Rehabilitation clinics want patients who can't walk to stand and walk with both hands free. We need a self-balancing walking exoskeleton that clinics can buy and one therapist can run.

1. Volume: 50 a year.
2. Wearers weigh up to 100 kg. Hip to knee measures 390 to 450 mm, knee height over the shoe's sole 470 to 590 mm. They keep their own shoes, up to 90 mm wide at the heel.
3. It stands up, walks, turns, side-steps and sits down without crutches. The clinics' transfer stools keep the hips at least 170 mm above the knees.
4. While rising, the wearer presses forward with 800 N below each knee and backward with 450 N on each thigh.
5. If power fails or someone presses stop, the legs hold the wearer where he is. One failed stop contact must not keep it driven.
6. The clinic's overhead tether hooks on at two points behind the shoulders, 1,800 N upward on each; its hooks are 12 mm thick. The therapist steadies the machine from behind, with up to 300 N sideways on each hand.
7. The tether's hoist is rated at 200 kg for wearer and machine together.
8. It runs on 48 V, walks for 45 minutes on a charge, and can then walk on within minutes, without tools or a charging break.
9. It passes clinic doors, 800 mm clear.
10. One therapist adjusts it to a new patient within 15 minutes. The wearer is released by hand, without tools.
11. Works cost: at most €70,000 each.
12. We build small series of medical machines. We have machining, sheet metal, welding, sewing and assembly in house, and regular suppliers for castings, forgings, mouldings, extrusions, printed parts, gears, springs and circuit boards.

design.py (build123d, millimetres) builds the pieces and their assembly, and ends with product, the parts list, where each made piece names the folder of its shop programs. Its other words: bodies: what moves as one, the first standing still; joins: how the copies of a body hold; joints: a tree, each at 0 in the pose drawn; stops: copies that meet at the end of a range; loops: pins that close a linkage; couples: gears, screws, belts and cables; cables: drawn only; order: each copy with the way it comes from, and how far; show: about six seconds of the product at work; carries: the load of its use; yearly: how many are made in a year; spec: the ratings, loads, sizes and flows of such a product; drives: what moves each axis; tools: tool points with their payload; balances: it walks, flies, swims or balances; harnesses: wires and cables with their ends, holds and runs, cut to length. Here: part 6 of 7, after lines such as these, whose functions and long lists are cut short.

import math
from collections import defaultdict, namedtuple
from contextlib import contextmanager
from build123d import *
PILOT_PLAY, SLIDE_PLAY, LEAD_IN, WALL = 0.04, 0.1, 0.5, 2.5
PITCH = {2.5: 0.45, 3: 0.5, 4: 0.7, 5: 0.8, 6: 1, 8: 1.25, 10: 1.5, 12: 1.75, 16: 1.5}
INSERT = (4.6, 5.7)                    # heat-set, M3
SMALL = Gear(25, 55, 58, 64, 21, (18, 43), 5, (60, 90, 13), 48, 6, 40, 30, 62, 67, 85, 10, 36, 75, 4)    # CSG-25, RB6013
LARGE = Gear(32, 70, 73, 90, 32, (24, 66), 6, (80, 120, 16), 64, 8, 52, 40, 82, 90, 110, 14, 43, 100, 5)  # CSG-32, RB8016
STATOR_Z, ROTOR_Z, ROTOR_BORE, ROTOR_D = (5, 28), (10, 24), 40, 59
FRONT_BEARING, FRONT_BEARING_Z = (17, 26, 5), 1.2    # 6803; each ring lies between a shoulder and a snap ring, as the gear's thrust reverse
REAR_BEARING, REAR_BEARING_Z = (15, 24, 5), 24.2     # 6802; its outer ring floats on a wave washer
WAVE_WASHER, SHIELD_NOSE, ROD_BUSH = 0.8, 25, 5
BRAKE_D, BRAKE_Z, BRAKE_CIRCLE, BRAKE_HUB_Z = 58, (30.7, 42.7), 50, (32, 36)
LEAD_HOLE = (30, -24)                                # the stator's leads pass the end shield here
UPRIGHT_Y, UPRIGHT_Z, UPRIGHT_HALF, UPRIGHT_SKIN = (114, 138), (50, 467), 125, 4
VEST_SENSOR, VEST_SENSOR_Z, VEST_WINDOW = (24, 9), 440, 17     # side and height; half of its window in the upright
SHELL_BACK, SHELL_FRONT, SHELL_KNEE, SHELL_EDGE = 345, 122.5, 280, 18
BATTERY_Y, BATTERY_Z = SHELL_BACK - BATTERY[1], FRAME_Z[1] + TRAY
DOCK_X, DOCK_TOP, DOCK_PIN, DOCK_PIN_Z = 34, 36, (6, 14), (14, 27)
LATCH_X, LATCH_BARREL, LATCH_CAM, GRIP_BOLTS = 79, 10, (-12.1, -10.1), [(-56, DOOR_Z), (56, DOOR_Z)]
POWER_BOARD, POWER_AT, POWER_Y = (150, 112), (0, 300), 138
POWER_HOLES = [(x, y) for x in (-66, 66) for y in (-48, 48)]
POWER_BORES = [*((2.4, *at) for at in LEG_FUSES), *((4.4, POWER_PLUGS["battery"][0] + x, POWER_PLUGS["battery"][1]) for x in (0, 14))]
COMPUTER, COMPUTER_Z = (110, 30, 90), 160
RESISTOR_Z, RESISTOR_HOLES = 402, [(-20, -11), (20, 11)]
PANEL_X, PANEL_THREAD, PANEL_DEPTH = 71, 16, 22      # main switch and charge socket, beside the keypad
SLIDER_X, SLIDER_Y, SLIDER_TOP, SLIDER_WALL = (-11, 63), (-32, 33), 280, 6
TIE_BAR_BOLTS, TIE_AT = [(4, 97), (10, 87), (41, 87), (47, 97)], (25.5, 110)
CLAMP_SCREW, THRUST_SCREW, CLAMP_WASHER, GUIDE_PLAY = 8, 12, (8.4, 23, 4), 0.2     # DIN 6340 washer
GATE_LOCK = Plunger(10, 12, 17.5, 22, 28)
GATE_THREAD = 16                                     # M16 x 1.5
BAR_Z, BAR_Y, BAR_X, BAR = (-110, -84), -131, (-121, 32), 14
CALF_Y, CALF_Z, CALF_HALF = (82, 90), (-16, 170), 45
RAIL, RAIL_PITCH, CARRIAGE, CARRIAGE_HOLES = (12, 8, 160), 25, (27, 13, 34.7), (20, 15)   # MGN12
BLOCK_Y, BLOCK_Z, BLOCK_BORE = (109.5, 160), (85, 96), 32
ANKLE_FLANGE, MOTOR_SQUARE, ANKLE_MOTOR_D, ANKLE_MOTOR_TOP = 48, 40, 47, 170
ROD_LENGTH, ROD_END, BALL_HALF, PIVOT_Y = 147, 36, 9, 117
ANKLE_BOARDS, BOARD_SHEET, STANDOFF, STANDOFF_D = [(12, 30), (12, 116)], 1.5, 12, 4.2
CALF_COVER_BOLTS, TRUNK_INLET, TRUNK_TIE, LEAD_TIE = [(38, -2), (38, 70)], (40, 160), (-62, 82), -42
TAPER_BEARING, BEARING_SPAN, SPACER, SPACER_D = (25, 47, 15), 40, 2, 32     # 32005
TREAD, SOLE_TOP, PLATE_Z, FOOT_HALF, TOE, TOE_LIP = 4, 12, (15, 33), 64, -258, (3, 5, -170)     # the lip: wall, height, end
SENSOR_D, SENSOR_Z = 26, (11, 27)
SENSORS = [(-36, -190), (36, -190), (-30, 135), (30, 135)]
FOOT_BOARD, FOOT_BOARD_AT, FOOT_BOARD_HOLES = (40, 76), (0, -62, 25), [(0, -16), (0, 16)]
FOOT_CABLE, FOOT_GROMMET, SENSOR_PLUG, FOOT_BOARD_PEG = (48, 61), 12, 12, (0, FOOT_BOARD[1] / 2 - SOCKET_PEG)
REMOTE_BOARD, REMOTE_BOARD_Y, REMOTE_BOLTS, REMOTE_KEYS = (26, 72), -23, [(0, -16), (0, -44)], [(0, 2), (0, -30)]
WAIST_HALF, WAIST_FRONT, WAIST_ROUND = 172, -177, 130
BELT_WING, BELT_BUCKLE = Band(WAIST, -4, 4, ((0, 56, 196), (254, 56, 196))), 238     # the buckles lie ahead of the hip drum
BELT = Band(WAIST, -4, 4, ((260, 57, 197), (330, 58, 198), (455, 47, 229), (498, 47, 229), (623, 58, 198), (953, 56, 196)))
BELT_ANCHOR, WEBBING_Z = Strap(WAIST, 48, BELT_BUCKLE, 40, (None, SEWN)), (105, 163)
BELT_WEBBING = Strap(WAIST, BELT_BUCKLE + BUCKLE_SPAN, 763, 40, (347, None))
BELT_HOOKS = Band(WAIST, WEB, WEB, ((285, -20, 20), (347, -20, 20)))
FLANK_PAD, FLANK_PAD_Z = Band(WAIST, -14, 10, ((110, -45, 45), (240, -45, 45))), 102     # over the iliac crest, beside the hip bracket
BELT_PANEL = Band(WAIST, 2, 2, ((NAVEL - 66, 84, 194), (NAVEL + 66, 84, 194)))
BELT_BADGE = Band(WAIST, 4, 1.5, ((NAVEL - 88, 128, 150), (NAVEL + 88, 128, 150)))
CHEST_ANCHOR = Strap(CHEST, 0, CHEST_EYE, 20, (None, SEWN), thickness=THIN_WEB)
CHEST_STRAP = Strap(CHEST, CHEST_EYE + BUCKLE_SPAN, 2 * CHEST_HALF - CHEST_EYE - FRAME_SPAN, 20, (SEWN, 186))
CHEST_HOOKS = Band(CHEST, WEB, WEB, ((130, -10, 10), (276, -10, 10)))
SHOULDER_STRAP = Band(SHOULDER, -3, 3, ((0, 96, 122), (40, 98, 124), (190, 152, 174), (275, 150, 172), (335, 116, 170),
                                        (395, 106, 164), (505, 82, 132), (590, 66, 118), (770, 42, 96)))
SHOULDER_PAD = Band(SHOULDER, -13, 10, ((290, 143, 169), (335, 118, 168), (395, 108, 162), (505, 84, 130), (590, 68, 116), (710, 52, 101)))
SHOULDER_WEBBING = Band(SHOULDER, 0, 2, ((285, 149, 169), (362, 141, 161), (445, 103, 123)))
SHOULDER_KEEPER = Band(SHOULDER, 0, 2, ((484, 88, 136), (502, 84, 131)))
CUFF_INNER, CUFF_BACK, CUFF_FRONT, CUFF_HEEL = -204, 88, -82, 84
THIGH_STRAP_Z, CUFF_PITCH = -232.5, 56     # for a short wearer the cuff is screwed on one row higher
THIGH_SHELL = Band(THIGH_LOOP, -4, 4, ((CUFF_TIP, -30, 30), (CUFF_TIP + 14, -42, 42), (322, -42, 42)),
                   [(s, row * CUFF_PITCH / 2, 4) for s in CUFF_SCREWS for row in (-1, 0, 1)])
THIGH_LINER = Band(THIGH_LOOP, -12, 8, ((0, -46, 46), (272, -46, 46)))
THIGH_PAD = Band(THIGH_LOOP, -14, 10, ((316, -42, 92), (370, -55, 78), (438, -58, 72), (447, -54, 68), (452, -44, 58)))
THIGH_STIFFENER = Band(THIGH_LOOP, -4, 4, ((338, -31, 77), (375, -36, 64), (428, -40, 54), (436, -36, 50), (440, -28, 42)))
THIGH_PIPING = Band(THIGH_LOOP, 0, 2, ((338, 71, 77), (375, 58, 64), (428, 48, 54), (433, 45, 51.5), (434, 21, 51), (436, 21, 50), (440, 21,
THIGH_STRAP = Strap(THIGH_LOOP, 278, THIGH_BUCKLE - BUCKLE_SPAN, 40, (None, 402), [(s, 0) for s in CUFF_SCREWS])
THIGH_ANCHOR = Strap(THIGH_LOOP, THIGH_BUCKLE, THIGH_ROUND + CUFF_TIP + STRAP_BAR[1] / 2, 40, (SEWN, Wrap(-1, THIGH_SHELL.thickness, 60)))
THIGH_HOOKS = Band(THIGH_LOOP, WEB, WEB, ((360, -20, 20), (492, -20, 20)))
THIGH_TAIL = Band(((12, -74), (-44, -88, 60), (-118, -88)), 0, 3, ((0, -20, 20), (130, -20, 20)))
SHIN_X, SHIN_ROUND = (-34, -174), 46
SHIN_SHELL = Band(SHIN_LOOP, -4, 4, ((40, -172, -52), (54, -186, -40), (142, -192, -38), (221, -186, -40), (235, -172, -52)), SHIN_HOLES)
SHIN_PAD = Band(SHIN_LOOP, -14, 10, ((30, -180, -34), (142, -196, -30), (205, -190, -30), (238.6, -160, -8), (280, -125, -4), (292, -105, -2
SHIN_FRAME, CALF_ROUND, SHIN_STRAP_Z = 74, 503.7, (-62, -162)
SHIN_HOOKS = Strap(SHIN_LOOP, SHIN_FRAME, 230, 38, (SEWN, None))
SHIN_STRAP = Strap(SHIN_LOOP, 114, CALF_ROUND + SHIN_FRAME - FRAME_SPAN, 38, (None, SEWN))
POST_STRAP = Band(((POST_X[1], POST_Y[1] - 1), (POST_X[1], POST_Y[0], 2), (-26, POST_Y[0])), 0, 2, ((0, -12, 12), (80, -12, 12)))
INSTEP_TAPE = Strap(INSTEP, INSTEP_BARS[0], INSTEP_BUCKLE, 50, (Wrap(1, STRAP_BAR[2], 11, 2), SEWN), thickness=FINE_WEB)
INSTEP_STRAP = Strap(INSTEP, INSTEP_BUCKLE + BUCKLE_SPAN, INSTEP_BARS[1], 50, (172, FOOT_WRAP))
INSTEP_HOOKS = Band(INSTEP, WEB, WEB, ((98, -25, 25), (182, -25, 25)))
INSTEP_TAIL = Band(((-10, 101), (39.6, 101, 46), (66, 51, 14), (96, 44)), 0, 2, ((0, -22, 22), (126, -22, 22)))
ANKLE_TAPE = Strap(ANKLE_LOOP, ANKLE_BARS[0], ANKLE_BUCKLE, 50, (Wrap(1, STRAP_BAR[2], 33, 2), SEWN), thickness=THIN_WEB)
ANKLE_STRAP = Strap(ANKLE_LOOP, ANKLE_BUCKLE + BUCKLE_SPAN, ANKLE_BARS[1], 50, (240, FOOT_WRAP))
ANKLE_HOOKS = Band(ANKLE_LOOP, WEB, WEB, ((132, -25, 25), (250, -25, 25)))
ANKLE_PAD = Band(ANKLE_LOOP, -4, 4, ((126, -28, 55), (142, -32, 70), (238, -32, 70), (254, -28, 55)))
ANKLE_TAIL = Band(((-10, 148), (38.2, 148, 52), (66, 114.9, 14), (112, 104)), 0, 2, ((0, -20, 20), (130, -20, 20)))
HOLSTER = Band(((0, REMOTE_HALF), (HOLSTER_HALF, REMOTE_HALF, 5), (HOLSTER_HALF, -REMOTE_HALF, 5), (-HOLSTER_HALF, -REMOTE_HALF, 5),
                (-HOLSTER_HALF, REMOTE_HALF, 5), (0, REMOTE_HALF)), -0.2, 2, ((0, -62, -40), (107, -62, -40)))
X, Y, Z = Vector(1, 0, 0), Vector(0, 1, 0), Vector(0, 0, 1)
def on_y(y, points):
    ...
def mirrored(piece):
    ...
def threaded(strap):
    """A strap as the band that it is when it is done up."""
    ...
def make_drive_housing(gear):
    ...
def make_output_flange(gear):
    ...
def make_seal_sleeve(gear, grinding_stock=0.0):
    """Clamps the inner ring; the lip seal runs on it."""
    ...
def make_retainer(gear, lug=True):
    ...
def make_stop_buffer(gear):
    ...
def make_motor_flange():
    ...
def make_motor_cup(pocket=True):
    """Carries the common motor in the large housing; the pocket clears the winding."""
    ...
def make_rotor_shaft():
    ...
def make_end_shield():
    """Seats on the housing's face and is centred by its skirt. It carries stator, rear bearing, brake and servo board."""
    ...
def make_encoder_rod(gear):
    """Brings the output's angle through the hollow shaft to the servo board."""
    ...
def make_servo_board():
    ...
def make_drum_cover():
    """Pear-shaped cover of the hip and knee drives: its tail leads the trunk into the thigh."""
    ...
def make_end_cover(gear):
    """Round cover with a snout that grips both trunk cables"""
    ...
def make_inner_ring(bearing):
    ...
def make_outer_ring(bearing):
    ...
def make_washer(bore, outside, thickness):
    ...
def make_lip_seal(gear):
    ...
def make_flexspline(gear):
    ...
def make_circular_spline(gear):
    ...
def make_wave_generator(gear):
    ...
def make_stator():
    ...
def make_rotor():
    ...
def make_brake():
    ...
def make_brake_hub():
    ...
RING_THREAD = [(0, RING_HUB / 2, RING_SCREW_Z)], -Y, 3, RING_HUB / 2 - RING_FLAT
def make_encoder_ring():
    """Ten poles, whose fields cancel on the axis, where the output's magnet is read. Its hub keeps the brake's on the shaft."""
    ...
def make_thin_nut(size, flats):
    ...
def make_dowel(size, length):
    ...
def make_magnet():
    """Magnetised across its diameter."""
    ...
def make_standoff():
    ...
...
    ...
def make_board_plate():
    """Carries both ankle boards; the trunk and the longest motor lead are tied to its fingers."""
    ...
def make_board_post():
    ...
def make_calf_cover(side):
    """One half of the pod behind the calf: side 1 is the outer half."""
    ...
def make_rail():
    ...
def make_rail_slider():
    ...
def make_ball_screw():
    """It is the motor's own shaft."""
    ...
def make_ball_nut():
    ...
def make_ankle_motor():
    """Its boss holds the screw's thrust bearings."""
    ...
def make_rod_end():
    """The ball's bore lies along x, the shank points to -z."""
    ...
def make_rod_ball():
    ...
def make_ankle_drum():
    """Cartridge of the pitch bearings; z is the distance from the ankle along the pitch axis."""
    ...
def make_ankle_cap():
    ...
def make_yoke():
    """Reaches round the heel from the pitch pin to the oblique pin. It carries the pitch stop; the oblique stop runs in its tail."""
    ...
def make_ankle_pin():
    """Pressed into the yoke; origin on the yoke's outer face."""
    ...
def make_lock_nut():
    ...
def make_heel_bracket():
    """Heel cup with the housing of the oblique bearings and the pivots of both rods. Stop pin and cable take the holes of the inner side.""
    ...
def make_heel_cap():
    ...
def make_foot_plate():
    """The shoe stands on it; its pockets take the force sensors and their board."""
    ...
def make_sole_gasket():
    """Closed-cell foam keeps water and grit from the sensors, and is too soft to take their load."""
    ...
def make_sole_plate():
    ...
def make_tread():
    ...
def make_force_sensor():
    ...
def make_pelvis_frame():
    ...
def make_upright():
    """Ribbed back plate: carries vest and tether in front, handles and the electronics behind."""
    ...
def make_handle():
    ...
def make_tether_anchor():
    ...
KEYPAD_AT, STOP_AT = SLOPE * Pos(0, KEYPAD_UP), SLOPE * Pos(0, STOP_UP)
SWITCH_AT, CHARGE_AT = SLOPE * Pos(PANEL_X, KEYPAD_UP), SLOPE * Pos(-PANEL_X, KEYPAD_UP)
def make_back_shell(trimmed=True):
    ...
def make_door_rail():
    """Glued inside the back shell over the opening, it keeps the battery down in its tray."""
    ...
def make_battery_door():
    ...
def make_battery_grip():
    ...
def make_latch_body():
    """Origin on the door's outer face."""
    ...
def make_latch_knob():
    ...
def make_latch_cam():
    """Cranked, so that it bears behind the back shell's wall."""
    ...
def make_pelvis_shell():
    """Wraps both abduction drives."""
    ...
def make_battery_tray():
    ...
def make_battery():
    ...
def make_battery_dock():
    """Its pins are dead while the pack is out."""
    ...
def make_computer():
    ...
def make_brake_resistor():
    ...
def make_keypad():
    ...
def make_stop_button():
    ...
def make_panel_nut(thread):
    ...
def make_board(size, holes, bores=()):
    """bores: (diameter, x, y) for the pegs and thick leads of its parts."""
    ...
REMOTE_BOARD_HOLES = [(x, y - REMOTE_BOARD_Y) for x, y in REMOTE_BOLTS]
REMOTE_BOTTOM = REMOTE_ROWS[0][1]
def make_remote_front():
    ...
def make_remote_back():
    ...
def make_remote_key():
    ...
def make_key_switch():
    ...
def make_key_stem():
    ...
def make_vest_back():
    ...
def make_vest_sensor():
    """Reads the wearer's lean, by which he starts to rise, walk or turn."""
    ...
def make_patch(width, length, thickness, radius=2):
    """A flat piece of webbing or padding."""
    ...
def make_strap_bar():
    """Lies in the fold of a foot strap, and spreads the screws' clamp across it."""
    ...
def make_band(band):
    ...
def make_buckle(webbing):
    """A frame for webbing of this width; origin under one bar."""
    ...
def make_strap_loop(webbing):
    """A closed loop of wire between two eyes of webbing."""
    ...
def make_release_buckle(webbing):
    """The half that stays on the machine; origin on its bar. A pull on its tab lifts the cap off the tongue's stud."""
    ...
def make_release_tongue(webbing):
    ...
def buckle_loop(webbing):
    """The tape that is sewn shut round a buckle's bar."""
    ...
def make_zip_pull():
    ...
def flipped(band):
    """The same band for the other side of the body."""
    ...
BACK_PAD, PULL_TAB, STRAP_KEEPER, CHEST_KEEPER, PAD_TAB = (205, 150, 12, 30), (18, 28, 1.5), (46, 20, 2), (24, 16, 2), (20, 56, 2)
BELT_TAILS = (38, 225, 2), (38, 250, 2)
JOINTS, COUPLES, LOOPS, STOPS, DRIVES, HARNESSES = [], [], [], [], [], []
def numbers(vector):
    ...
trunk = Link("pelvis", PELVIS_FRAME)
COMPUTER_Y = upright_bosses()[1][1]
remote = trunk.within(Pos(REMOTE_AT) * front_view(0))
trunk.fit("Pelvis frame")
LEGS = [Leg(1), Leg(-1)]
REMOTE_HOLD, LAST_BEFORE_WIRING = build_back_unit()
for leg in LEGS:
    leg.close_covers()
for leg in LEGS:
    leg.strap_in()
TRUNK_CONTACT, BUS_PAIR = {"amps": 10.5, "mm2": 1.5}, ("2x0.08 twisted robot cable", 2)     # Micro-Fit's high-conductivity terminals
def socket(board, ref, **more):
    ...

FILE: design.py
def terminal(link, copy, at, out, by="lead", **more):
    return {"on": copy, "by": by, "at": link.point(at), "out": link.way(out), **more}


def tie(link, copy, at, along):
    return {"tie": copy, "at": link.point(at), "along": link.way(along)}


def tape(link, copy, at, along):
    return {**link.hold("tape", at, along), "on": copy}


def via(link, *points):
    return [link.point(p) for p in points]


def harness(name, a, b, way, wires=(), cable=None, holds=None, cover=None):
    """One run from end a to end b. A wire or core is (net, pin at a, pin at b, size or colour, amps)."""
    run = ["a", *way, "b"]
    HARNESSES.append({"name": name, "after": LAST_BEFORE_WIRING, "ends": {"a": a, "b": b}, "holds": {k: holds[k] for k in way if isinstance(k, str)},
                      "runs": [{"via": run, "cover": cover} if cover else run],
                      "wires": [[net, f"a.{p}", f"b.{q}", size, amps] for net, p, q, size, amps in wires],
                      "cables": [{"kind": cable[0], "d": cable[1], "from": "a", "to": "b",
                                  "cores": [[net, str(p), str(q), colour, amps] for net, p, q, colour, amps in cable[2]]}] if cable else []})


def straight(nets, colours, amps, size="", first=1):
    """Wires from pin to like pin."""
    return [(net, k, k, f"{size} {colour}".strip(), amps) for k, (net, colour) in enumerate(zip(nets.split(), colours.split()), first)]


def trunk_link(leg, name, a, b, way, feed=""):
    """feed: what the nets' names end in on the power board."""
    net = lambda name: f"{name}{feed}>{name}" if feed else name
    power = [(rail, pin, pin, f"AWG16 PTFE flex {colour}", 9) for rail, pins, colour in ((net("+48V"), (1, 2), "red"), ("GND", (5, 6), "black")) for pin in pins]
    harness(leg.own(name + " trunk"), {**a, **TRUNK_CONTACT}, {**b, **TRUNK_CONTACT}, way, [*power, (net("RUN"), 3, 3, "AWG22 PTFE flex orange", 1.5)],
            (*BUS_PAIR, [(net("CANH"), 4, 4, "yellow", 0.05), (net("CANL"), 8, 8, "green", 0.05)]), leg.holds, "braid")


def trunk_socket(drive, link, toward):
    """The one of a servo board's two trunk sockets that lies further along this way of the link."""
    second = Vector(drive.motor.way(X)).dot(Vector(link.way(toward))) > 0
    return socket(drive.board, "J2" if second else "J1", keyed="both trunk sockets carry the same nets")


def wire_drive(name, drive):
    motor, (x, y) = drive.motor, LEAD_HOLE
    harness(name + " motor", terminal(motor, drive.stator, (x, y, STATOR_Z[1]), Z), socket(drive.board, "J3"),
            [45, *via(motor, (x + 2, y + 5, 38), (34, -5, 37))], straight("U V W", "yellow blue white", 11, "AWG16 PTFE"))
    side = Vector(-2, -1.3).normalized()
    harness(name + " brake", terminal(motor, drive.brake, side * (BRAKE_D / 2 - 0.1) + Z * 38, side), socket(drive.board, "J4"),
            [32, *via(motor, (-33, -20, 40), (-33, -14, 45))], straight("BRAKE_P BRAKE_N", "red blue", 0.2, "AWG26 PTFE"))


def wire_ankle(leg):
    calf, out = leg.calf, (Y - X).normalized()
    tied = [135, *via(calf, (-4, 165, 152), (-34, 175, 150), (LEAD_TIE, 176, 128), (LEAD_TIE, 175, 104)), "finger"]
    ways = iter((([], 185, via(calf, (-4, 166, 157), (-30, 176, 148), (-37, 176, 125), (-37, 176, 82), (-26, 169, 65), (4, 164, 63))),
                 (tied, 135, via(calf, (LEAD_TIE, 176, 48), (LEAD_TIE, 176, 16), (-33, 171, 0), (-12, 167, -2))),
                 ([], 75, via(calf, (-48, 160, 157), (-40, 168, 152), (-12, 166, 149))),
                 ([], 128, via(calf, (-48, 160, 149), (-42, 170, 140), (-32, 176, 126), (-32, 176, 102), (-26, 171, 86), (-12, 167, 83)))))
    holds = {"finger": tie(calf, leg.board_plate, (LEAD_TIE, BLOCK_Y[1] + BOARD_SHEET + 2, TRUNK_TIE[1]), Z)}
    for name, (motor, axis), drive in zip(("outer", "inner"), leg.motors, leg.ankle_drives):
        for above in (1, -1):
            (start, length, points), lead = next(ways), terminal(axis, motor, out * (ANKLE_MOTOR_D / 2 - 0.6) + Z * (154 + 3 * above), out)
            if above == leg.side:
                harness(leg.own(name + " ankle motor"), lead, socket(drive.board, "J3"), [*start, length + 15, *points],
                        straight("U V W", "yellow blue white", 5, "AWG20 PTFE"), holds=holds, cover="sleeve")
            else:
                harness(leg.own(name + " ankle brake and encoder"), lead, socket(drive.board, "J4"), [*start, length, *points],
                        straight("BRAKE_P BRAKE_N +3V3 GND ENC_A ENC_B", "red blue orange black white green", 0.15, "AWG26 PTFE"), holds=holds, cover="twisted")

def wire_leg(leg):
    pelvis, hip, thigh, slider, shank, calf, foot = leg.pelvis, leg.hip, leg.thigh, leg.slider, leg.shank, leg.calf, leg.foot
    lower, upper = leg.ankle_drives
    for name in ("abduction", "rotation", "flexion", "knee"):
        wire_drive(leg.own(name), getattr(leg, name))
    wire_ankle(leg)
    # the thigh's trunk is fixed to the slider plate on the bench
    leg.holds.update(bar={**tie(slider, leg.tie_bar, (TIE_AT[0], SLIDER_Y[0] + 9.6, TIE_AT[1]), Z), "after": leg.tie_bar},
                     plate={**tape(slider, leg.slider_plate, (8, SLIDER_Y[0] + 5.4, 170), Z), "after": leg.tie_bar},
                     finger=tie(calf, leg.board_plate, (TRUNK_TIE[0], BLOCK_Y[1] - 3.6, TRUNK_TIE[1]), Z))
    left = leg.side > 0
    trunk_link(leg, "back", socket("Power board-1", "J2" if left else "J3", keyed="each reaches only its own socket"), trunk_socket(leg.abduction, pelvis, -X),
               [165 if left else 185, *via(pelvis, (26, 178, 256), (66, 184, 258), (96, 160, 240), (102, 144, 208)), "rib",
                160, *via(pelvis, (100, 147, 142), (90, 178, 108), (81, 226, 100)), "tray",
                110, *via(pelvis, (80, 302, 101), (80.3, 322.8, 86))], "_L" if left else "_R")
    trunk_link(leg, "abduction", trunk_socket(leg.abduction, pelvis, X), trunk_socket(leg.rotation, pelvis, -X),
               [205, *via(pelvis, (97.7, 322.8, 86), (102, 305, 116), (103, 250, 128), (101, 222, 110)), "pelvis",
                125, *via(pelvis, (152, 219.3, 76), (186, 219.3, 60)), "arm",
                120, *via(pelvis, (192, 222, -4), (208, 232, -22), (223, 220, -24.8), (224.3, 204, -24.8))])
    trunk_link(leg, "hip", trunk_socket(leg.rotation, pelvis, X), trunk_socket(leg.flexion, thigh, Y),
               [280, *via(pelvis, (241.7, 205, -24.8), (241, 222, -42), (236, 200, -58), (215, 135, -48), (197, 85, -22)), "bracket",
                138, *via(hip, (-22.1, 15, 10), (-22.1, -10, -12)), "hip guard",
                160, *via(thigh, (-10, 20, -84), (18, 20, -86), (42, 16, -85), (60, 8, -83), (78, 8, -81), (90.5, 8.7, -64))])
    trunk_link(leg, "thigh", trunk_socket(leg.flexion, thigh, -Y), trunk_socket(leg.knee, slider, -Y),
               [195, *via(thigh, (90.5, -8.7, -64), (78, -8, -81), (60, -8, -83), (47, -21, -87), (46, -38, -101), (51, -41, -135)), "lid",
                150, *via(thigh, (54, -41, -245), (27, -41, -270), (0, -41, -245)), "slider",
                130, *via(slider, (5, -31, 250), (5, -19, 255), (5, -10, 240), (5, -22, 200)), "plate", 70, "bar",
                115, *via(slider, (32, -18, 90), (52, -8, 84), (78, -8, 81), (90.5, -8.7, 64))])
    trunk_link(leg, "knee", trunk_socket(leg.knee, slider, Y), trunk_socket(lower, calf, -Z),
               [165, *via(slider, (90.5, 8.7, 64), (78, 8, 81), (50, 6, 83), (25, -2, 84), (6, -17, 86), (-10, -20, 84)), "knee guard",
                130, *via(slider, (-22.1, -14, 20)), *via(shank, (-22.1, 5, -12)), "shank",
                350, *via(shank, (-19, 70, -66)), *via(calf, (104, 122, 250), (108, 106, 180), (78, 94, 160)), "inlet",
                210, *via(calf, (0, 95, 161), (-38, 96, 162), (-60, 114, 160), (-65, 146, 132)), "finger",
                90, *via(calf, (-65, 158, 48), (-57, 166, 24))])
    trunk_link(leg, "calf", trunk_socket(lower, calf, Z), trunk_socket(upper, calf, -Z), [95, *via(calf, (-55, 168.3, 52), (-55, 168.3, 94))])
    harness(leg.own("foot lead"), trunk_socket(upper, calf, Z), socket(leg.foot_board, "J1"),
            [195, *via(calf, (-55, 162, 126), (-57, 134, 130), (-57, 110, 128), (-57, 95, 108), (-54, 94, 65)), "calf",
             180, *via(calf, (-52, 94, -26)), *via(foot, (-48, 50, 122), (-48, 48, 88)), "heel",
             135, *via(foot, (-48, 61, 32), (-36, 55, 18), (-12, 34, 17), (0, 0, 19))],
            [("RUN", 3, 1, "AWG24 PTFE flex orange", 0.05), ("GND", 7, 2, "AWG24 PTFE flex black", 0.05)],
            (*BUS_PAIR, [("CANH", 4, 3, "yellow", 0.05), ("CANL", 8, 4, "green", 0.05)]), leg.holds, "sleeve")
    sole = foot.unmirrored()
    for k, ((x, y), sensor) in enumerate(zip(SENSORS, leg.sensors), 1):
        side, end = math.copysign(1, x), math.copysign(1, y)
        out = Vector(-side, 3 if y < 0 else -1).normalized()
        harness(leg.own(f"force sensor {k}"), terminal(sole, sensor, Vector(x, y, 22) + out * SENSOR_D / 2, out),
                socket(leg.foot_board, f"J{k + 1}", keyed="each reaches only its own socket"), [155 if y > 0 else 85, *via(sole, ((11 if y > 0 else 17) * side, y - 40 * end, 23))],
                cable=("4x0.05 screened cable", 2.2, straight(f"+2V5 FORCE{k}_P FORCE{k}_N GND", "red green white black", 0.01)))


def wire_back_unit():
    board = lambda ref: socket("Power board-1", ref)
    harness("battery", board("J1"), terminal(trunk, "Battery dock-1", (DOCK_X, BATTERY_Y - 10, BATTERY_Z + DOCK_TOP), Z, row=[-1, 0, 0]),
            [168, *via(trunk, (51, 172, 257), (44, 187, 220), (36, 194, 175))], straight("BATTERY GND", "red black", 30, "6 mm2 silicone"))
    harness("computer", board("J5"), terminal(trunk, "Computer-1", (-36, COMPUTER_Y + 17, COMPUTER_Z + COMPUTER[2] / 2), Z, "Micro-Fit 2x3", row=[1, 0, 0]),
            [70, *via(trunk, (-46, 170, 246), (-40, 154, 230))],
            straight("+12V CANH_L CANH_R GND CANL_L CANL_R", "red yellow white black green blue", 1.7, "AWG22 PTFE"), cover="twisted")
    harness("brake resistor", board("J4"), terminal(trunk, "Brake resistor-1", (-25, UPRIGHT_Y[1] + 8, RESISTOR_Z), -X),
            [145, *via(trunk, (-23, 172, 268), (-34, 156, 345)), "rib", 50, *via(trunk, (-44, 144, 396))],
            straight("CLAMP_P CLAMP_N", "red blue", 2.5, "AWG20 PTFE") + straight("STOP_SUPPLY STOP_FEED", "white white", 0.5, "AWG22 PTFE", first=3),
            holds={"rib": tape(trunk, "Upright-1", (-44, UPRIGHT_Y[1] + 2, 372), Z)}, cover="twisted")
    harness("vest sensor", board("J11"), terminal(trunk, "Vest sensor-1", (0, UPRIGHT_Y[0] + VEST_SENSOR[1], VEST_SENSOR_Z), Y, "JST GH 4", row=[1, 0, 0]),
            [70, *via(trunk, (-32, 162, 354), (-56, 150, 360)), "rib", 165, *via(trunk, (-62, 156, 420), (-34, 180, 444), (-2, 158, 440))],     # slack for the wearer's lean
            straight("+5V GND VEST_TX VEST_RX", "red black white green", 0.02, "AWG26 PTFE flex"),
            holds={"rib": tape(trunk, "Upright-1", (-62, UPRIGHT_Y[1] + 1.6, 378), Z)}, cover="twisted")
    stop, keypad = trunk.within(STOP_AT), trunk.within(KEYPAD_AT)
    harness("stop button", board("J6"), terminal(stop, "Stop button-1", (0, 0, -32), -Z, "JST XH 4", row=[1, 0, 0]),
            [190, *via(trunk, (36, 178, 348), (58, 208, 345), (20, 218, 365))], straight("STOP_FEED STOP_1 STOP_FEED STOP_2", "red white red blue", 0.25, "AWG24"), cover="twisted")
    harness("keypad", board("J7"), terminal(keypad, "Keypad-1", (0, 0, -10), -Z, "JST PH 4", row=[1, 0, 0]),
            [225, *via(trunk, (10, 184, 342), (0, 220, 285), (0, 268, 310))], straight("+5V GND PAD_TX PAD_RX", "red black white green", 0.05, "AWG26"), cover="twisted")
    harness("hand controller", board("J8"), socket("Controller board-1", "J1", after="Cable grommet-1"),
            [275, *via(trunk, (-58, 166, 344), (-76, 160, 305), (-77, 148, 235), (-88, 143, 165)), "clip",
             165, *via(trunk, (-108, 140, 88), (-134, 122, 88), (-152, 92, 120)), "belt",
             120, *via(trunk, (-175, 20, 172), (-175, -15, 186)), "flank",
             420, *via(trunk, (-205, -92, 188), (-246, -140, 165), (-226, -205, 140), (-176, -212, 106)),     # reaches an outstretched hand
             *via(remote, (-10, REMOTE_BOTTOM - 30, -2)), "grommet", 26],
            cable=("4x0.14 flex cable", 3.8, straight("+3V3 GND KEY_1 KEY_2", "red black white green", 0.01)),
            holds={"clip": REMOTE_HOLD, "belt": tape(trunk, "Belt-1", (-165.5, 59, 150), (-0.42, -0.9, 0.2)),
                   "flank": tape(trunk, "Belt-1", (-WAIST_HALF - 2, -45, 189), -Y),
                   "grommet": remote.hold("Cable grommet-1", (0, REMOTE_BOTTOM - 2, 0), Y)})
    harness("main switch", board("J9"), terminal(trunk.within(SWITCH_AT), "Main switch-1", (0, 0, -PANEL_DEPTH), -Z, "JST XH 2", row=[1, 0, 0]),
            [215, *via(trunk, (-8, 178, 338), (-28, 205, 285), (-66, 245, 305))], straight("LOGIC_FEED LOGIC_IN", "red orange", 0.6, "AWG22 PTFE"), cover="twisted")
    harness("charge socket", board("J10"), terminal(trunk.within(CHARGE_AT), "Charge socket-1", (0, 0, -PANEL_DEPTH), -Z, "JST XH 3", row=[1, 0, 0]),
            [200, *via(trunk, (56, 184, 342), (76, 210, 288), (73, 248, 305))], straight("CHARGE GND CHARGING", "red black white", 2, "AWG22 PTFE"), cover="twisted")


for leg in LEGS:
    wire_leg(leg)
wire_back_unit()
LANYARD = {"d": 2, "finish": "black fabric", "through": [["pelvis", remote.point(x, REMOTE_BOTTOM - drop, z), remote.way(way)] for x, drop, z, way in (
    (10, 0, -4, -Y), (8, 90, 4, -Y), (16, 160, 6, X), (22, 90, 4, Y), (11, 2, -4, Y))]}


# ======================================================================== pieces

ALLOY, BRIGHT_ALLOY = ("aluminium 7075-T6", "#232427 anodised"), ("aluminium 7075-T6", "aluminium")
SHEET, BRONZE = ("aluminium 5052-H32", "#232427 anodised"), ("phosphor bronze", "phosphor bronze")
STEEL, STAINLESS = ("alloy steel 42CrMo4", "blackened steel"), ("stainless steel 304", "stainless steel")
RUBBER = ("rubber NBR", "black rubber")
NYLON, SHELL, FR4 = ("PA12", "#2b2c2e plastic"), ("ABS", "#222325 plastic"), ("FR4", "green plastic")
FABRIC, WEBBING = ("fabric", "#1c1a1b fabric"), ("fabric", "#121213 fabric")     # pads are cloth laminated on foam
JOINT_MOTOR = "frameless brushless motor kit 85x13, 20 poles, 48 V 430 W, 1.4 Nm rated, 4.5 Nm peak"
JOINT_BRAKE = "spring-applied brake 58x12, 48 V 9 W, 2 Nm"
ANKLE_MOTOR = ("ball screw servo motor 48 mm, 48 V 250 W, 0.4 Nm rated, 1.2 Nm peak, with 1.2 Nm brake, multi-turn encoder, "
               "thrust bearings, ball screw 12x5 and flanged nut")
LENGTH_JACK = "flanged bevel screw jack 1:1 with lead screw M12 and thrust bearings, 5 kN"
SPHERICAL_END = "wide-angle rod end bearing M8"
GATE_PLUNGER = "spring index plunger M16x1.5, hardened pin 10, stroke 12"
ANKLE_BEARING = "tapered roller bearing 32005 with grease retaining ring"
TACTILE_SWITCH = "tactile switch 6x6x7 SMD, operating force 3.5 N, 12 V 50 mA"
CAM_LATCH = "quarter-turn cam latch 16 mm with wing knob and detent"
RELEASE_BUCKLE = "quick-release buckle with magnetic catch for {} mm webbing"


def bought(name, grams, finish="steel", material="steel C45", tapping=None):
    return {"bought": name, "grams": grams, "finish": finish, "material": material, **({"threads": tapping} if tapping else {})}


def threads(points, way, size, depth, pitch=None, male=False):
    return [{"male": male, "d": size, "pitch": pitch or PITCH[size], "from": numbers(Vector(p)), "to": numbers(Vector(p) + way * depth)} for p in points]


def listed(name, entry):
    """A made piece is given as (material, finish)."""
    return entry if isinstance(entry, dict) else {"folder": name.lower().replace(" ", "_"), "material": entry[0], "finish": entry[1]}


PIECES = {
    "Drive housing 25": ALLOY,
    "Output flange 25": BRIGHT_ALLOY,
    "Seal sleeve 25": STEEL,
    "Retainer 25": STEEL,
    "Knee retainer": ALLOY,
    "Stop buffer 25": RUBBER,
    "Encoder rod 25": STAINLESS,
    "End cover 25": NYLON,
    "Crossed roller outer 25": bought("crossed roller bearing RB6013 60x90x13", 190),
    "Crossed roller inner 25": bought("crossed roller bearing RB6013 60x90x13", 110),
    "Flexspline 25": bought("strain wave reducer set CSG-25-120-2A", 90),
    "Circular spline 25": bought("strain wave reducer set CSG-25-120-2A", 200),
    "Wave generator 25": bought("strain wave reducer set CSG-25-120-2A", 130),
    "Lip seal 25": bought("radial shaft seal 68x78x3.5 NBR", 5, "black rubber", "rubber NBR"),
    "Drive housing 32": ALLOY,
    "Output flange 32": BRIGHT_ALLOY,
    "Seal sleeve 32": STEEL,
    "Retainer 32": STEEL,
    "Stop buffer 32": RUBBER,
    "Encoder rod 32": STAINLESS,
    "End cover 32": NYLON,
    "Crossed roller outer 32": bought("crossed roller bearing RB8016 80x120x16", 450),
    "Crossed roller inner 32": bought("crossed roller bearing RB8016 80x120x16", 250),
    "Flexspline 32": bought("strain wave reducer set CSG-32-160-2A", 170),
    "Circular spline 32": bought("strain wave reducer set CSG-32-160-2A", 450),
    "Wave generator 32": bought("strain wave reducer set CSG-32-160-2A", 270),
    "Lip seal 32": bought("radial shaft seal 88x98x3.5 NBR", 7, "black rubber", "rubber NBR"),
    "Motor flange": BRIGHT_ALLOY,
    "Motor cup": BRIGHT_ALLOY,
    "Rotor shaft": STEEL,
    "End shield": BRIGHT_ALLOY,
    "Servo board": FR4,
    "Drum cover": NYLON,
    "Stator": bought(JOINT_MOTOR, 270, "copper"),
    "Rotor": bought(JOINT_MOTOR, 110),
    "Front bearing outer": {"bought": "BEARING 6803"},
    "Front bearing inner": {"bought": "BEARING 6803"},
    "Rear bearing outer": {"bought": "BEARING 6802"},
    "Rear bearing inner": {"bought": "BEARING 6802"},
    "Brake": bought(JOINT_BRAKE, 220, "blackened steel"),
    "Brake hub": bought(JOINT_BRAKE, 10),
    "Encoder ring": bought("encoder magnet ring 22 mm, 10 poles, on aluminium hub for set screw", 7, "blackened steel", tapping=threads(*RING_THREAD)),
    "Encoder magnet": {"bought": "MAGNET 5x2"},
    "Pelvis frame": ALLOY,
    "Upright": ALLOY,
    "Handle": ("aluminium 6061-T6", "black paint"),
    "Tether anchor": STAINLESS,
    "Battery door": SHELL,
    "Back shell": SHELL,
    "Door rail": SHELL,
    "Pelvis shell": NYLON,
    "Battery tray": SHEET,
    "Battery": bought("slide-in lithium-ion battery pack 13S 48 V 450 Wh 60 A with protection and blind-mate socket", 3500, "#24427a plastic", "ABS",
                      threads([(x, SHELL_BACK, z - BATTERY_Z) for x, z in GRIP_BOLTS], -Y, 5, 10)),
    "Battery dock": bought("blind-mate battery connector with floating pins and leads, 2 poles, 60 V 80 A", 60, "black plastic", "PA6"),
    "Battery grip": bought("bow handle, holes 112 mm apart", 35, "black plastic", "PA6"),
    "Latch body": bought(CAM_LATCH, 14, "blackened steel", tapping=threads([(0, 0, 0)], -Z, PANEL_THREAD, LATCH_BARREL, 1, male=True)),
    "Latch knob": bought(CAM_LATCH, 17, "blackened steel", tapping=threads([(0, 0, LATCH_CAM[0])], Z, 4, 9)),
    "Latch cam": bought(CAM_LATCH, 7, "blackened steel"),
    "Computer": bought("fanless real-time computer 12 V 20 W with two CAN FD ports", 420, "aluminium", "aluminium 6063-T6"),
    "Brake resistor": bought("aluminium-housed resistor 10 ohm 50 W with 90 C thermal switch and leads", 35, "brass", "aluminium 6063-T6"),
    "Keypad": bought("panel keypad with display, 5 V, self-adhesive", 70, "dark grey plastic", "PC"),
    "Stop button": bought("emergency stop button 22 mm, 2 NC, 60 V 3 A", 40, "#c0281e plastic", "PA6",
                          threads([(0, 0, 0)], -Z, 22, 32, 1, male=True)),
    "Stop button nut": bought("panel nut M22x1", 3, "black plastic", "PA6", threads([(0, 0, -WALL)], -Z, 22, 5, 1)),
    "Power board": FR4,
    "Foot board": FR4,
    "Controller board": FR4,
    "Abduction arm left": ALLOY,
    "Abduction arm right": ALLOY,
    "Hip bracket left": ALLOY,
    "Hip bracket right": ALLOY,
    "Hip guard left": ALLOY,
    "Hip guard right": ALLOY,
    "Joint guard": NYLON,
    "Trunk clamp": NYLON,
    "Thigh member left": ALLOY,
    "Thigh member right": ALLOY,
    "Thigh slider left": ALLOY,
    "Thigh slider right": ALLOY,
    "Thigh lid": ALLOY,
    "Slider plate left": SHEET,
    "Slider plate right": SHEET,
    "Tie bar": ALLOY,
    "Thigh scale": STAINLESS,
    "Shank scale": STAINLESS,
    "Length nut": BRONZE,
    "Thigh cover left": NYLON,
    "Thigh cover right": NYLON,
    "Thigh knob": NYLON,
    "Bevel case": bought(LENGTH_JACK, 85),
    "Bevel input": bought(LENGTH_JACK, 15),
    "Length screw": bought(LENGTH_JACK, 100, tapping=threads([(0, 0, LENGTH_SCREW[0])], -Z, 12, LENGTH_SCREW[0] - LENGTH_SCREW[1], male=True)),
    "Knee dog": STEEL,
    "Upper shank left": ALLOY,
    "Upper shank right": ALLOY,
    "Lower shank left": ALLOY,
    "Lower shank right": ALLOY,
    "Shank sleeve": ALLOY,
    "Shank spindle": ("stainless steel 303", "stainless steel"),
    "Shank nut": BRONZE,
    "Spindle plate": BRONZE,
    "Spindle head": STEEL,
    "Shin post left": ALLOY,
    "Shin post right": ALLOY,
    "Shin bar": ALLOY,
    "Shin block": NYLON,
    "Calf arm": ALLOY,
    "Calf frame left": ALLOY,
    "Calf frame right": ALLOY,
    "Screw block": BRIGHT_ALLOY,
    "Bridge": BRIGHT_ALLOY,
    "Rod": ("stainless steel 303", "stainless steel"),
    "Board plate": SHEET,
    "Board post": bought("hexagon spacer M4x70", 22, "brass", "brass C360",
                         threads([(0, 0, 0)], Z, 4, 10) + threads([(0, 0, BLOCK_Y[1] - CALF_Y[1])], -Z, 4, 10)),
    "Standoff": {"bought": "STANDOFF M3x12"},
    "Outer calf cover left": NYLON,
    "Outer calf cover right": NYLON,
    "Inner calf cover left": NYLON,
    "Inner calf cover right": NYLON,
    "Rail": bought("linear guide rail MGN12 x 160", 104),
    "Rail slider": bought("linear guide carriage MGN12C", 34, tapping=threads(on_y(CARRIAGE[1], carriage_holes()), -Y, 3, 4)),
    "Ball screw": bought(ANKLE_MOTOR, 140),
    "Ball nut": bought(ANKLE_MOTOR, 90),
    "Ankle motor": bought(ANKLE_MOTOR, 790, "blackened steel"),
    "Rod end": bought(SPHERICAL_END, 28, tapping=threads([(0, 0, -ROD_END)], Z, 8, 15)),
    "Rod ball": bought(SPHERICAL_END, 14),
    "Jam nut": {"bought": "ISO4035 M8"},
    "Ankle drum": ALLOY,
    "Ankle cap": NYLON,
    "Yoke": STEEL,
    "Ankle pin": STEEL,
    "Taper bearing outer": bought(ANKLE_BEARING, 75),
    "Taper bearing inner": bought(ANKLE_BEARING, 38),
    "Spacer ring": bought("support washer 25x32x2", 5),
    "Lock nut": bought("self-locking bearing nut KM5 M25x1.5", 28, tapping=threads([(0, 0, 0)], Z, 25, 7, 1.5)),
    "Heel bracket": ALLOY,
    "Heel cap": NYLON,
    "Foot plate": ALLOY,
    "Sole plate": ALLOY,
    "Sole gasket": ("foam", "black rubber"),
    "Tread": ("rubber NR", "black rubber"),
    "Force sensor": bought("sealed load cell 26x16, 5 kN, 1000 ohm bridge, with lead", 45, "stainless steel", "stainless steel 304",
                           threads([(0, 0, SENSOR_Z[0])], Z, 5, 6.5) + threads([(0, 0, SENSOR_Z[1])], -Z, 5, 7.5)),
    "Controller front": NYLON,
    "Controller back": NYLON,
    "Controller key": ("PA12", "grey plastic"),
    "Key switch": bought(TACTILE_SWITCH, 0.25, "black plastic", "PA6"),
    "Key switch stem": bought(TACTILE_SWITCH, 0.05, "black plastic", "PA6"),
    "Vest back": FABRIC,
    "Vest sensor": bought("cased inertial sensor 24x24x9, 5 V, serial", 8, "black plastic", "ABS"),
    "Back pad": FABRIC,
    "Chest strap": WEBBING,
    "Chest anchor": WEBBING,
    "Chest hook tape": WEBBING,
    "Strap keeper": WEBBING,
    "Pad tab": WEBBING,
    "Chest keeper": WEBBING,
    "Short belt tail": WEBBING,
    "Long belt tail": WEBBING,
    "Pull tab": ("fabric", "#c0202a fabric"),
    "Belt": FABRIC,
    "Belt wing": FABRIC,
    "Flank pad": FABRIC,
    "Belt panel": FABRIC,
    "Thigh liner": FABRIC,
    "Ankle pad": FABRIC,
    "Belt webbing": WEBBING,
    "Belt anchor": WEBBING,
    "Belt hook tape": WEBBING,
    "Belt badge": WEBBING,
    "Controller loop": WEBBING,
    "Thigh strap": WEBBING,
    "Thigh anchor": WEBBING,
    "Thigh hook tape": WEBBING,
    "Thigh strap tail": WEBBING,
    "Shin strap": WEBBING,
    "Shin hook tape": WEBBING,
    "Post strap": WEBBING,
    "Instep strap": WEBBING,
    "Instep anchor": WEBBING,
    "Instep hook tape": WEBBING,
    "Instep strap tail": WEBBING,
    "Ankle strap": WEBBING,
    "Ankle anchor": WEBBING,
    "Ankle hook tape": WEBBING,
    "Ankle strap tail": WEBBING,
    "Shoulder strap left": FABRIC,
    "Shoulder strap right": FABRIC,
    "Shoulder pad left": FABRIC,
    "Shoulder pad right": FABRIC,
    "Shoulder webbing left": WEBBING,
    "Shoulder webbing right": WEBBING,
    "Shoulder keeper left": WEBBING,
    "Shoulder keeper right": WEBBING,
    "Thigh shell": ALLOY,
    "Shin shell left": SHELL,
    "Shin shell right": SHELL,
    "Thigh pad left": FABRIC,
    "Thigh pad right": FABRIC,
    "Thigh stiffener left": FABRIC,
    "Thigh stiffener right": FABRIC,
    "Thigh piping left": WEBBING,
    "Thigh piping right": WEBBING,
    "Shin pad left": FABRIC,
    "Shin pad right": FABRIC,
    "Strap loop 40": bought("welded rectangular loop for 40 mm webbing", 16, "stainless steel", "stainless steel 304"),
    "Strap loop 20": bought("welded rectangular loop for 20 mm webbing", 11, "stainless steel", "stainless steel 304"),
    "Buckle 40": STAINLESS,
    "Strap bar": STAINLESS,
    "Buckle loop 40": WEBBING,
    "Release buckle 20": bought(RELEASE_BUCKLE.format(20), 11, "blackened steel"),
    "Release tongue 20": bought(RELEASE_BUCKLE.format(20), 8, "blackened steel"),
    "Release buckle 40": bought(RELEASE_BUCKLE.format(40), 21, "blackened steel"),
    "Release tongue 40": bought(RELEASE_BUCKLE.format(40), 15, "blackened steel"),
    "Release buckle 50": bought(RELEASE_BUCKLE.format(50), 26, "blackened steel"),
    "Release tongue 50": bought(RELEASE_BUCKLE.format(50), 18, "blackened steel"),
    "Zip pull": WEBBING,
    "Small cable clip": bought("nylon P-clip 4 mm", 1, "black plastic", "PA6"),
    "Cable clip": bought("nylon P-clip 6 mm", 1, "black plastic", "PA6"),
    "Dowel 5x12": bought("hardened dowel pin ISO 8734 5 m6 x 12", 1.8, material="bearing steel 100Cr6"),
    "Dowel 6x12": bought("hardened dowel pin ISO 8734 6 m6 x 12", 2.7, material="bearing steel 100Cr6"),
    "Dowel 3x14": bought("hardened dowel pin ISO 8734 3 m6 x 14", 0.8, material="bearing steel 100Cr6"),
    "Dowel 8x24": bought("hardened dowel pin ISO 8734 8 m6 x 24", 9.5, material="bearing steel 100Cr6"),
    "Dowel 10x50": bought("hardened dowel pin ISO 8734 10 m6 x 50", 30.8, material="bearing steel 100Cr6"),
    "Dowel 12x30": bought("hardened dowel pin ISO 8734 12 m6 x 30", 26.6, material="bearing steel 100Cr6"),
    "Wave washer": bought("bearing preload wave washer 24 mm, free height 1.6", 0.4, material="spring steel"),
    "Bore snap ring": bought("snap ring for bores SB 26", 1.2, material="spring steel"),
    "Shaft snap ring": bought("snap ring for shafts SW 17", 0.9, material="spring steel"),
    "Rod bush": bought("plain polymer bush 5x6x5", 0.1, "grey plastic", "PA6"),
    "Bearing spacer": STEEL,
    "Large washer M4": bought("large washer ISO 7093 for M4", 0.8, "blackened steel"),
    "Large washer M5": bought("large washer ISO 7093 for M5", 1.5, "blackened steel"),
    "Clamp washer": bought("hardened clamping washer DIN 6340 for M8", 11, "blackened steel"),
    "Thrust screw": bought("set screw M8x12 with brass pad", 3.5, "blackened steel", tapping=threads([(0, 0, 0)], -Z, CLAMP_SCREW, THRUST_SCREW, male=True)),
    "Clinch nut": {"bought": "CLINCH M3"},
    "Threaded insert": bought("knurled heat-set insert M3", 0.4, "brass", "brass C360", tapping=threads([(0, 0, 0)], Z, 3, INSERT[1])),
    "Battery clamp": NYLON,
    "Gate lock body": bought(GATE_PLUNGER, 52, "blackened steel", tapping=threads([(0, 0, 0)], -Z, GATE_THREAD, GATE_LOCK.thread, PITCH[GATE_THREAD], male=True)),
    "Gate lock pin": bought(GATE_PLUNGER, 42, "blackened steel"),
    "Main switch": bought("latching push switch 16 mm with plug, 60 V 3 A", 12, "stainless steel", "stainless steel 304",
                          threads([(0, 0, 0)], -Z, PANEL_THREAD, PANEL_DEPTH, 1, male=True)),
    "Charge socket": bought("round panel socket 16 mm, 3 shrouded poles, 60 V 4 A", 10, "black plastic", "PA6",
                            threads([(0, 0, 0)], -Z, PANEL_THREAD, PANEL_DEPTH, 1, male=True)),
    "Panel nut": bought("panel nut M16x1", 2, "black plastic", "PA6", threads([(0, 0, -WALL)], -Z, PANEL_THREAD, 5, 1)),
    "Cable grommet": bought("strain relief grommet for 4 mm cable", 0.6, "black rubber", "TPE"),
    "Foot grommet": bought("slit sealing grommet for 12 mm hole and 4 mm cable", 1.2, "black rubber", "TPE"),
    "Blanking plug": bought("sealing plug for 12 mm hole", 1.3, "black rubber", "TPE"),
}


def from_the_root(joints, body="pelvis"):
    return [j for joint in joints if joint["on"] == body for j in (joint, *from_the_root(joints, joint["moves"]))]


def stride(left, right, seconds):
    """Each leg: abduction, rotation, flexion, knee, ankle pitch, oblique ankle, from the standing pose."""
    axes = ("hip abduction", "hip rotation", "hip flexion", "knee", "ankle pitch", "ankle oblique")
    return {"move": {f"{leg} {axis}": angle for leg, angles in (("left", left), ("right", right)) for axis, angle in zip(axes, angles)}, "seconds": seconds}


def carriers(leg):
    """A swinging leg carries the wearer's thigh, shank and foot."""
    middle = sum(SHIN_X) / 2
    return [{"on": leg.thigh_shell, "at": leg.thigh.point(middle, 0, THIGH_STRAP_Z), "payload_kg": 10},
            {"on": leg.shin_shell, "at": leg.shank.point(middle, 0, SHIN_STRAP_Z[1]), "payload_kg": 4.6},
            {"on": leg.plate, "at": leg.foot.point(0, -60, PLATE_Z[1]), "payload_kg": 1.9}]


# the wearer's knees and thighs while he rises, the therapist's hands, and wearer and machine caught by the tether at 2 g
LOADS = [*({"on": leg.bar, "newtons": 800, "way": leg.shank.way(-Y), "at": leg.shank.point(sum(SHIN_X) / 2, BAR_Y + BAR, sum(BAR_Z) / 2)} for leg in LEGS),
         *({"on": leg.thigh_shell, "newtons": 450, "way": leg.thigh.way(Y), "at": leg.thigh.point(sum(SHIN_X) / 2, CUFF_BACK, THIGH_STRAP_Z)} for leg in LEGS),
         *({"on": f"Handle-{k}", "newtons": 300, "way": [1, 0, 0]} for k in (1, 2)),
         *({"on": f"Tether anchor-{k}", "newtons": 1800, "way": [0, 0, 1]} for k in (1, 2))]

STAND, LIFT, REACH, PUSH = (0, 0, 0, 0, 0, 0), (2, 0, 38, 55, 8, 0), (0, 0, 18, -8, 0, 0), (0, 0, -16, 14, 2, 0)
SIDE_STEP = (14, 16, 22, 32, 6, 12)
SHOW = [stride(LIFT, STAND, 0.8), stride(REACH, PUSH, 0.7), stride(STAND, LIFT, 0.8), stride(PUSH, REACH, 0.7),
        stride(SIDE_STEP, STAND, 1), stride(STAND, STAND, 0.7), stride(STAND, SIDE_STEP, 0.8), stride(STAND, STAND, 0.7)]

if __name__ == "__main__":
    shapes = {
        "Drive housing 25": make_drive_housing(SMALL),
        "Output flange 25": make_output_flange(SMALL),
        "Seal sleeve 25": make_seal_sleeve(SMALL),
        "Retainer 25": make_retainer(SMALL),
        "Knee retainer": make_retainer(SMALL, lug=False),
        "Stop buffer 25": make_stop_buffer(SMALL),
        "Encoder rod 25": make_encoder_rod(SMALL),
        "End cover 25": make_end_cover(SMALL),
        "Crossed roller outer 25": make_outer_ring(SMALL.bearing),
        "Crossed roller inner 25": make_inner_ring(SMALL.bearing),
        "Flexspline 25": make_flexspline(SMALL),
        "Circular spline 25": make_circular_spline(SMALL),
        "Wave generator 25": make_wave_generator(SMALL),
        "Lip seal 25": make_lip_seal(SMALL),
        "Drive housing 32": make_drive_housing(LARGE),
        "Output flange 32": make_output_flange(LARGE),
        "Seal sleeve 32": make_seal_sleeve(LARGE),
        "Retainer 32": make_retainer(LARGE),
        "Stop buffer 32": make_stop_buffer(LARGE),
        "Encoder rod 32": make_encoder_rod(LARGE),
        "End cover 32": make_end_cover(LARGE),
        "Crossed roller outer 32": make_outer_ring(LARGE.bearing),
        "Crossed roller inner 32": make_inner_ring(LARGE.bearing),
        "Flexspline 32": make_flexspline(LARGE),
        "Circular spline 32": make_circular_spline(LARGE),
        "Wave generator 32": make_wave_generator(LARGE),
        "Lip seal 32": make_lip_seal(LARGE),
        "Motor flange": make_motor_flange(),
        "Motor cup": make_motor_cup(),
        "Rotor shaft": make_rotor_shaft(),
        "End shield": make_end_shield(),
        "Servo board": make_servo_board(),
        "Drum cover": make_drum_cover(),
        "Stator": make_stator(),
        "Rotor": make_rotor(),
        "Front bearing outer": make_outer_ring(FRONT_BEARING),
        "Front bearing inner": make_inner_ring(FRONT_BEARING),
        "Rear bearing outer": make_outer_ring(REAR_BEARING),
        "Rear bearing inner": make_inner_ring(REAR_BEARING),
        "Brake": make_brake(),
        "Brake hub": make_brake_hub(),
        "Encoder ring": make_encoder_ring(),
        "Encoder magnet": make_magnet(),
        "Pelvis frame": make_pelvis_frame(),
        "Upright": make_upright(),
        "Handle": make_handle(),
        "Tether anchor": make_tether_anchor(),
        "Battery door": make_battery_door(),
        "Back shell": make_back_shell(),
        "Door rail": make_door_rail(),
        "Pelvis shell": make_pelvis_shell(),
        "Battery tray": make_battery_tray(),
        "Battery": make_battery(),
        "Battery dock": make_battery_dock(),
        "Battery grip": make_battery_grip(),
        "Latch body": make_latch_body(),
        "Latch knob": make_latch_knob(),
        "Latch cam": make_latch_cam(),
        "Computer": make_computer(),
        "Brake resistor": make_brake_resistor(),
        "Keypad": make_keypad(),
        "Stop button": make_stop_button(),
        "Stop button nut": make_panel_nut(22),
        "Power board": make_board(POWER_BOARD, POWER_HOLES, POWER_BORES),
        "Foot board": make_board(FOOT_BOARD, FOOT_BOARD_HOLES, [(3, *FOOT_BOARD_PEG)]),
        "Controller board": make_board(REMOTE_BOARD, REMOTE_BOARD_HOLES),
        "Abduction arm left": make_abduction_arm(),
        "Abduction arm right": mirrored(make_abduction_arm()),
        "Hip bracket left": make_hip_bracket(),
        "Hip bracket right": mirrored(make_hip_bracket()),
        "Hip guard left": make_hip_guard(),
        "Hip guard right": mirrored(make_hip_guard()),
        "Joint guard": make_joint_guard(),
        "Trunk clamp": make_joint_guard(cover=False),
        "Thigh member left": make_thigh_member(),
        "Thigh member right": mirrored(make_thigh_member()),
        "Thigh slider left": make_thigh_slider(),
        "Thigh slider right": mirrored(make_thigh_slider()),
        "Thigh lid": make_thigh_lid(),
        "Slider plate left": make_slider_plate(),
        "Slider plate right": mirrored(make_slider_plate()),
        "Tie bar": make_tie_bar(),
        "Thigh scale": make_scale(*THIGH_TICKS),

        "Shank scale": make_scale(*SHANK_TICKS),
        "Length nut": make_length_nut(),
        "Thigh cover left": make_thigh_cover(),
        "Thigh cover right": mirrored(make_thigh_cover()),
        "Thigh knob": make_thigh_knob(),
        "Bevel case": make_bevel_case(),
        "Bevel input": make_bevel_input(),
        "Length screw": make_length_screw(),
        "Knee dog": make_knee_dog(),
        "Upper shank left": make_upper_shank(),
        "Upper shank right": mirrored(make_upper_shank()),
        "Lower shank left": make_lower_shank(),
        "Lower shank right": mirrored(make_lower_shank()),
        "Shank sleeve": make_shank_sleeve(),
        "Shank spindle": make_shank_spindle(),
        "Shank nut": make_shank_nut(),
        "Spindle plate": make_spindle_plate(),
        "Spindle head": make_spindle_head(),
        "Shin post left": make_shin_post(),
        "Shin post right": mirrored(make_shin_post()),
        "Shin bar": make_shin_bar(),
        "Shin block": make_shin_block(),
        "Calf arm": make_calf_arm(),
        "Calf frame left": make_calf_frame(),
        "Calf frame right": mirrored(make_calf_frame()),
        "Screw block": make_screw_block(),
        "Bridge": make_bridge(),
        "Rod": make_rod(),
        "Board plate": make_board_plate(),
        "Board post": make_board_post(),
        "Standoff": make_standoff(),
        "Outer calf cover left": make_calf_cover(1),
        "Outer calf cover right": mirrored(make_calf_cover(1)),
        "Inner calf cover left": make_calf_cover(-1),
        "Inner calf cover right": mirrored(make_calf_cover(-1)),
        "Rail": make_rail(),
        "Rail slider": make_rail_slider(),
        "Ball screw": make_ball_screw(),
        "Ball nut": make_ball_nut(),
        "Ankle motor": make_ankle_motor(),
        "Rod end": make_rod_end(),
        "Rod ball": make_rod_ball(),
        "Jam nut": make_thin_nut(8, 13),
        "Ankle drum": make_ankle_drum(),
        "Ankle cap": make_ankle_cap(),
        "Yoke": make_yoke(),
        "Ankle pin": make_ankle_pin(),
        "Taper bearing outer": make_outer_ring(TAPER_BEARING),
        "Taper bearing inner": make_inner_ring(TAPER_BEARING),
        "Spacer ring": make_washer(TAPER_BEARING[0] + 0.1, SPACER_D, SPACER),
        "Lock nut": make_lock_nut(),
        "Heel bracket": make_heel_bracket(),
        "Heel cap": make_heel_cap(),
        "Foot plate": make_foot_plate(),
        "Sole plate": make_sole_plate(),
        "Sole gasket": make_sole_gasket(),
        "Tread": make_tread(),
        "Force sensor": make_force_sensor(),
        "Controller front": make_remote_front(),
        "Controller back": make_remote_back(),
        "Controller key": make_remote_key(),
        "Key switch": make_key_switch(),
        "Key switch stem": make_key_stem(),
        "Vest back": make_vest_back(),
        "Vest sensor": make_vest_sensor(),
        "Back pad": make_patch(*BACK_PAD),
        "Chest strap": make_band(threaded(CHEST_STRAP)),
        "Chest anchor": make_band(threaded(CHEST_ANCHOR)),
        "Chest hook tape": make_band(CHEST_HOOKS),
        "Strap keeper": make_patch(*STRAP_KEEPER),
        "Pad tab": make_patch(*PAD_TAB),
        "Chest keeper": make_patch(*CHEST_KEEPER),
        "Short belt tail": make_patch(*BELT_TAILS[0]),
        "Long belt tail": make_patch(*BELT_TAILS[1]),
        "Pull tab": make_patch(*PULL_TAB),
        "Belt": make_band(BELT),
        "Belt wing": make_band(BELT_WING),
        "Flank pad": make_band(FLANK_PAD),
        "Belt panel": make_band(BELT_PANEL),
        "Thigh liner": make_band(THIGH_LINER),
        "Ankle pad": make_band(ANKLE_PAD),
        "Belt webbing": make_band(threaded(BELT_WEBBING)),
        "Belt anchor": make_band(threaded(BELT_ANCHOR)),
        "Belt hook tape": make_band(BELT_HOOKS),
        "Belt badge": make_band(BELT_BADGE),
        "Controller loop": make_band(HOLSTER),
        "Thigh strap": make_band(threaded(THIGH_STRAP)),
        "Thigh anchor": make_band(threaded(THIGH_ANCHOR)),
        "Thigh hook tape": make_band(THIGH_HOOKS),
        "Thigh strap tail": make_band(THIGH_TAIL),
        "Shin strap": make_band(threaded(SHIN_STRAP)),
        "Shin hook tape": make_band(threaded(SHIN_HOOKS)),
        "Post strap": make_band(POST_STRAP),
        "Instep strap": make_band(threaded(INSTEP_STRAP)),
        "Instep anchor": make_band(threaded(INSTEP_TAPE)),
        "Instep hook tape": make_band(INSTEP_HOOKS),
        "Instep strap tail": make_band(INSTEP_TAIL),
        "Ankle strap": make_band(threaded(ANKLE_STRAP)),
        "Ankle anchor": make_band(threaded(ANKLE_TAPE)),
        "Ankle hook tape": make_band(ANKLE_HOOKS),
        "Ankle strap tail": make_band(ANKLE_TAIL),
        "Shoulder strap left": make_band(SHOULDER_STRAP),
        "Shoulder strap right": make_band(flipped(SHOULDER_STRAP)),
        "Shoulder pad left": make_band(SHOULDER_PAD),
        "Shoulder pad right": make_band(flipped(SHOULDER_PAD)),
        "Shoulder webbing left": make_band(SHOULDER_WEBBING),
        "Shoulder webbing right": make_band(flipped(SHOULDER_WEBBING)),
        "Shoulder keeper left": make_band(SHOULDER_KEEPER),
        "Shoulder keeper right": make_band(flipped(SHOULDER_KEEPER)),
        "Thigh shell": make_band(THIGH_SHELL),
        "Shin shell left": make_band(SHIN_SHELL),
        "Shin shell right": mirrored(make_band(SHIN_SHELL)),
        "Thigh pad left": make_band(THIGH_PAD),
        "Thigh pad right": mirrored(make_band(THIGH_PAD)),
        "Thigh stiffener left": make_band(THIGH_STIFFENER),
        "Thigh stiffener right": mirrored(make_band(THIGH_STIFFENER)),
        "Thigh piping left": make_band(THIGH_PIPING),
        "Thigh piping right": mirrored(make_band(THIGH_PIPING)),
        "Shin pad left": make_band(SHIN_PAD),
        "Shin pad right": mirrored(make_band(SHIN_PAD)),
        "Strap loop 40": make_strap_loop(40),
        "Strap loop 20": make_strap_loop(20),
        "Buckle 40": make_buckle(40),
        "Strap bar": make_strap_bar(),
        "Buckle loop 40": make_band(buckle_loop(40)),
        "Release buckle 20": make_release_buckle(20),
        "Release tongue 20": make_release_tongue(20),
        "Release buckle 40": make_release_buckle(40),
        "Release tongue 40": make_release_tongue(40),
        "Release buckle 50": make_release_buckle(50),
        "Release tongue 50": make_release_tongue(50),
        "Zip pull": make_zip_pull(),
        "Small cable clip": make_cable_clip(4),
        "Cable clip": make_cable_clip(5.6),
        "Dowel 5x12": make_dowel(5, 12),
        "Dowel 6x12": make_dowel(6, 12),
        "Dowel 3x14": make_dowel(3, 14),
        "Dowel 8x24": make_dowel(8, 24),
        "Dowel 10x50": make_dowel(10, 50),
        "Dowel 12x30": make_dowel(12, 30),
        "Wave washer": make_washer(19, REAR_BEARING[1] - 0.3, WAVE_WASHER),
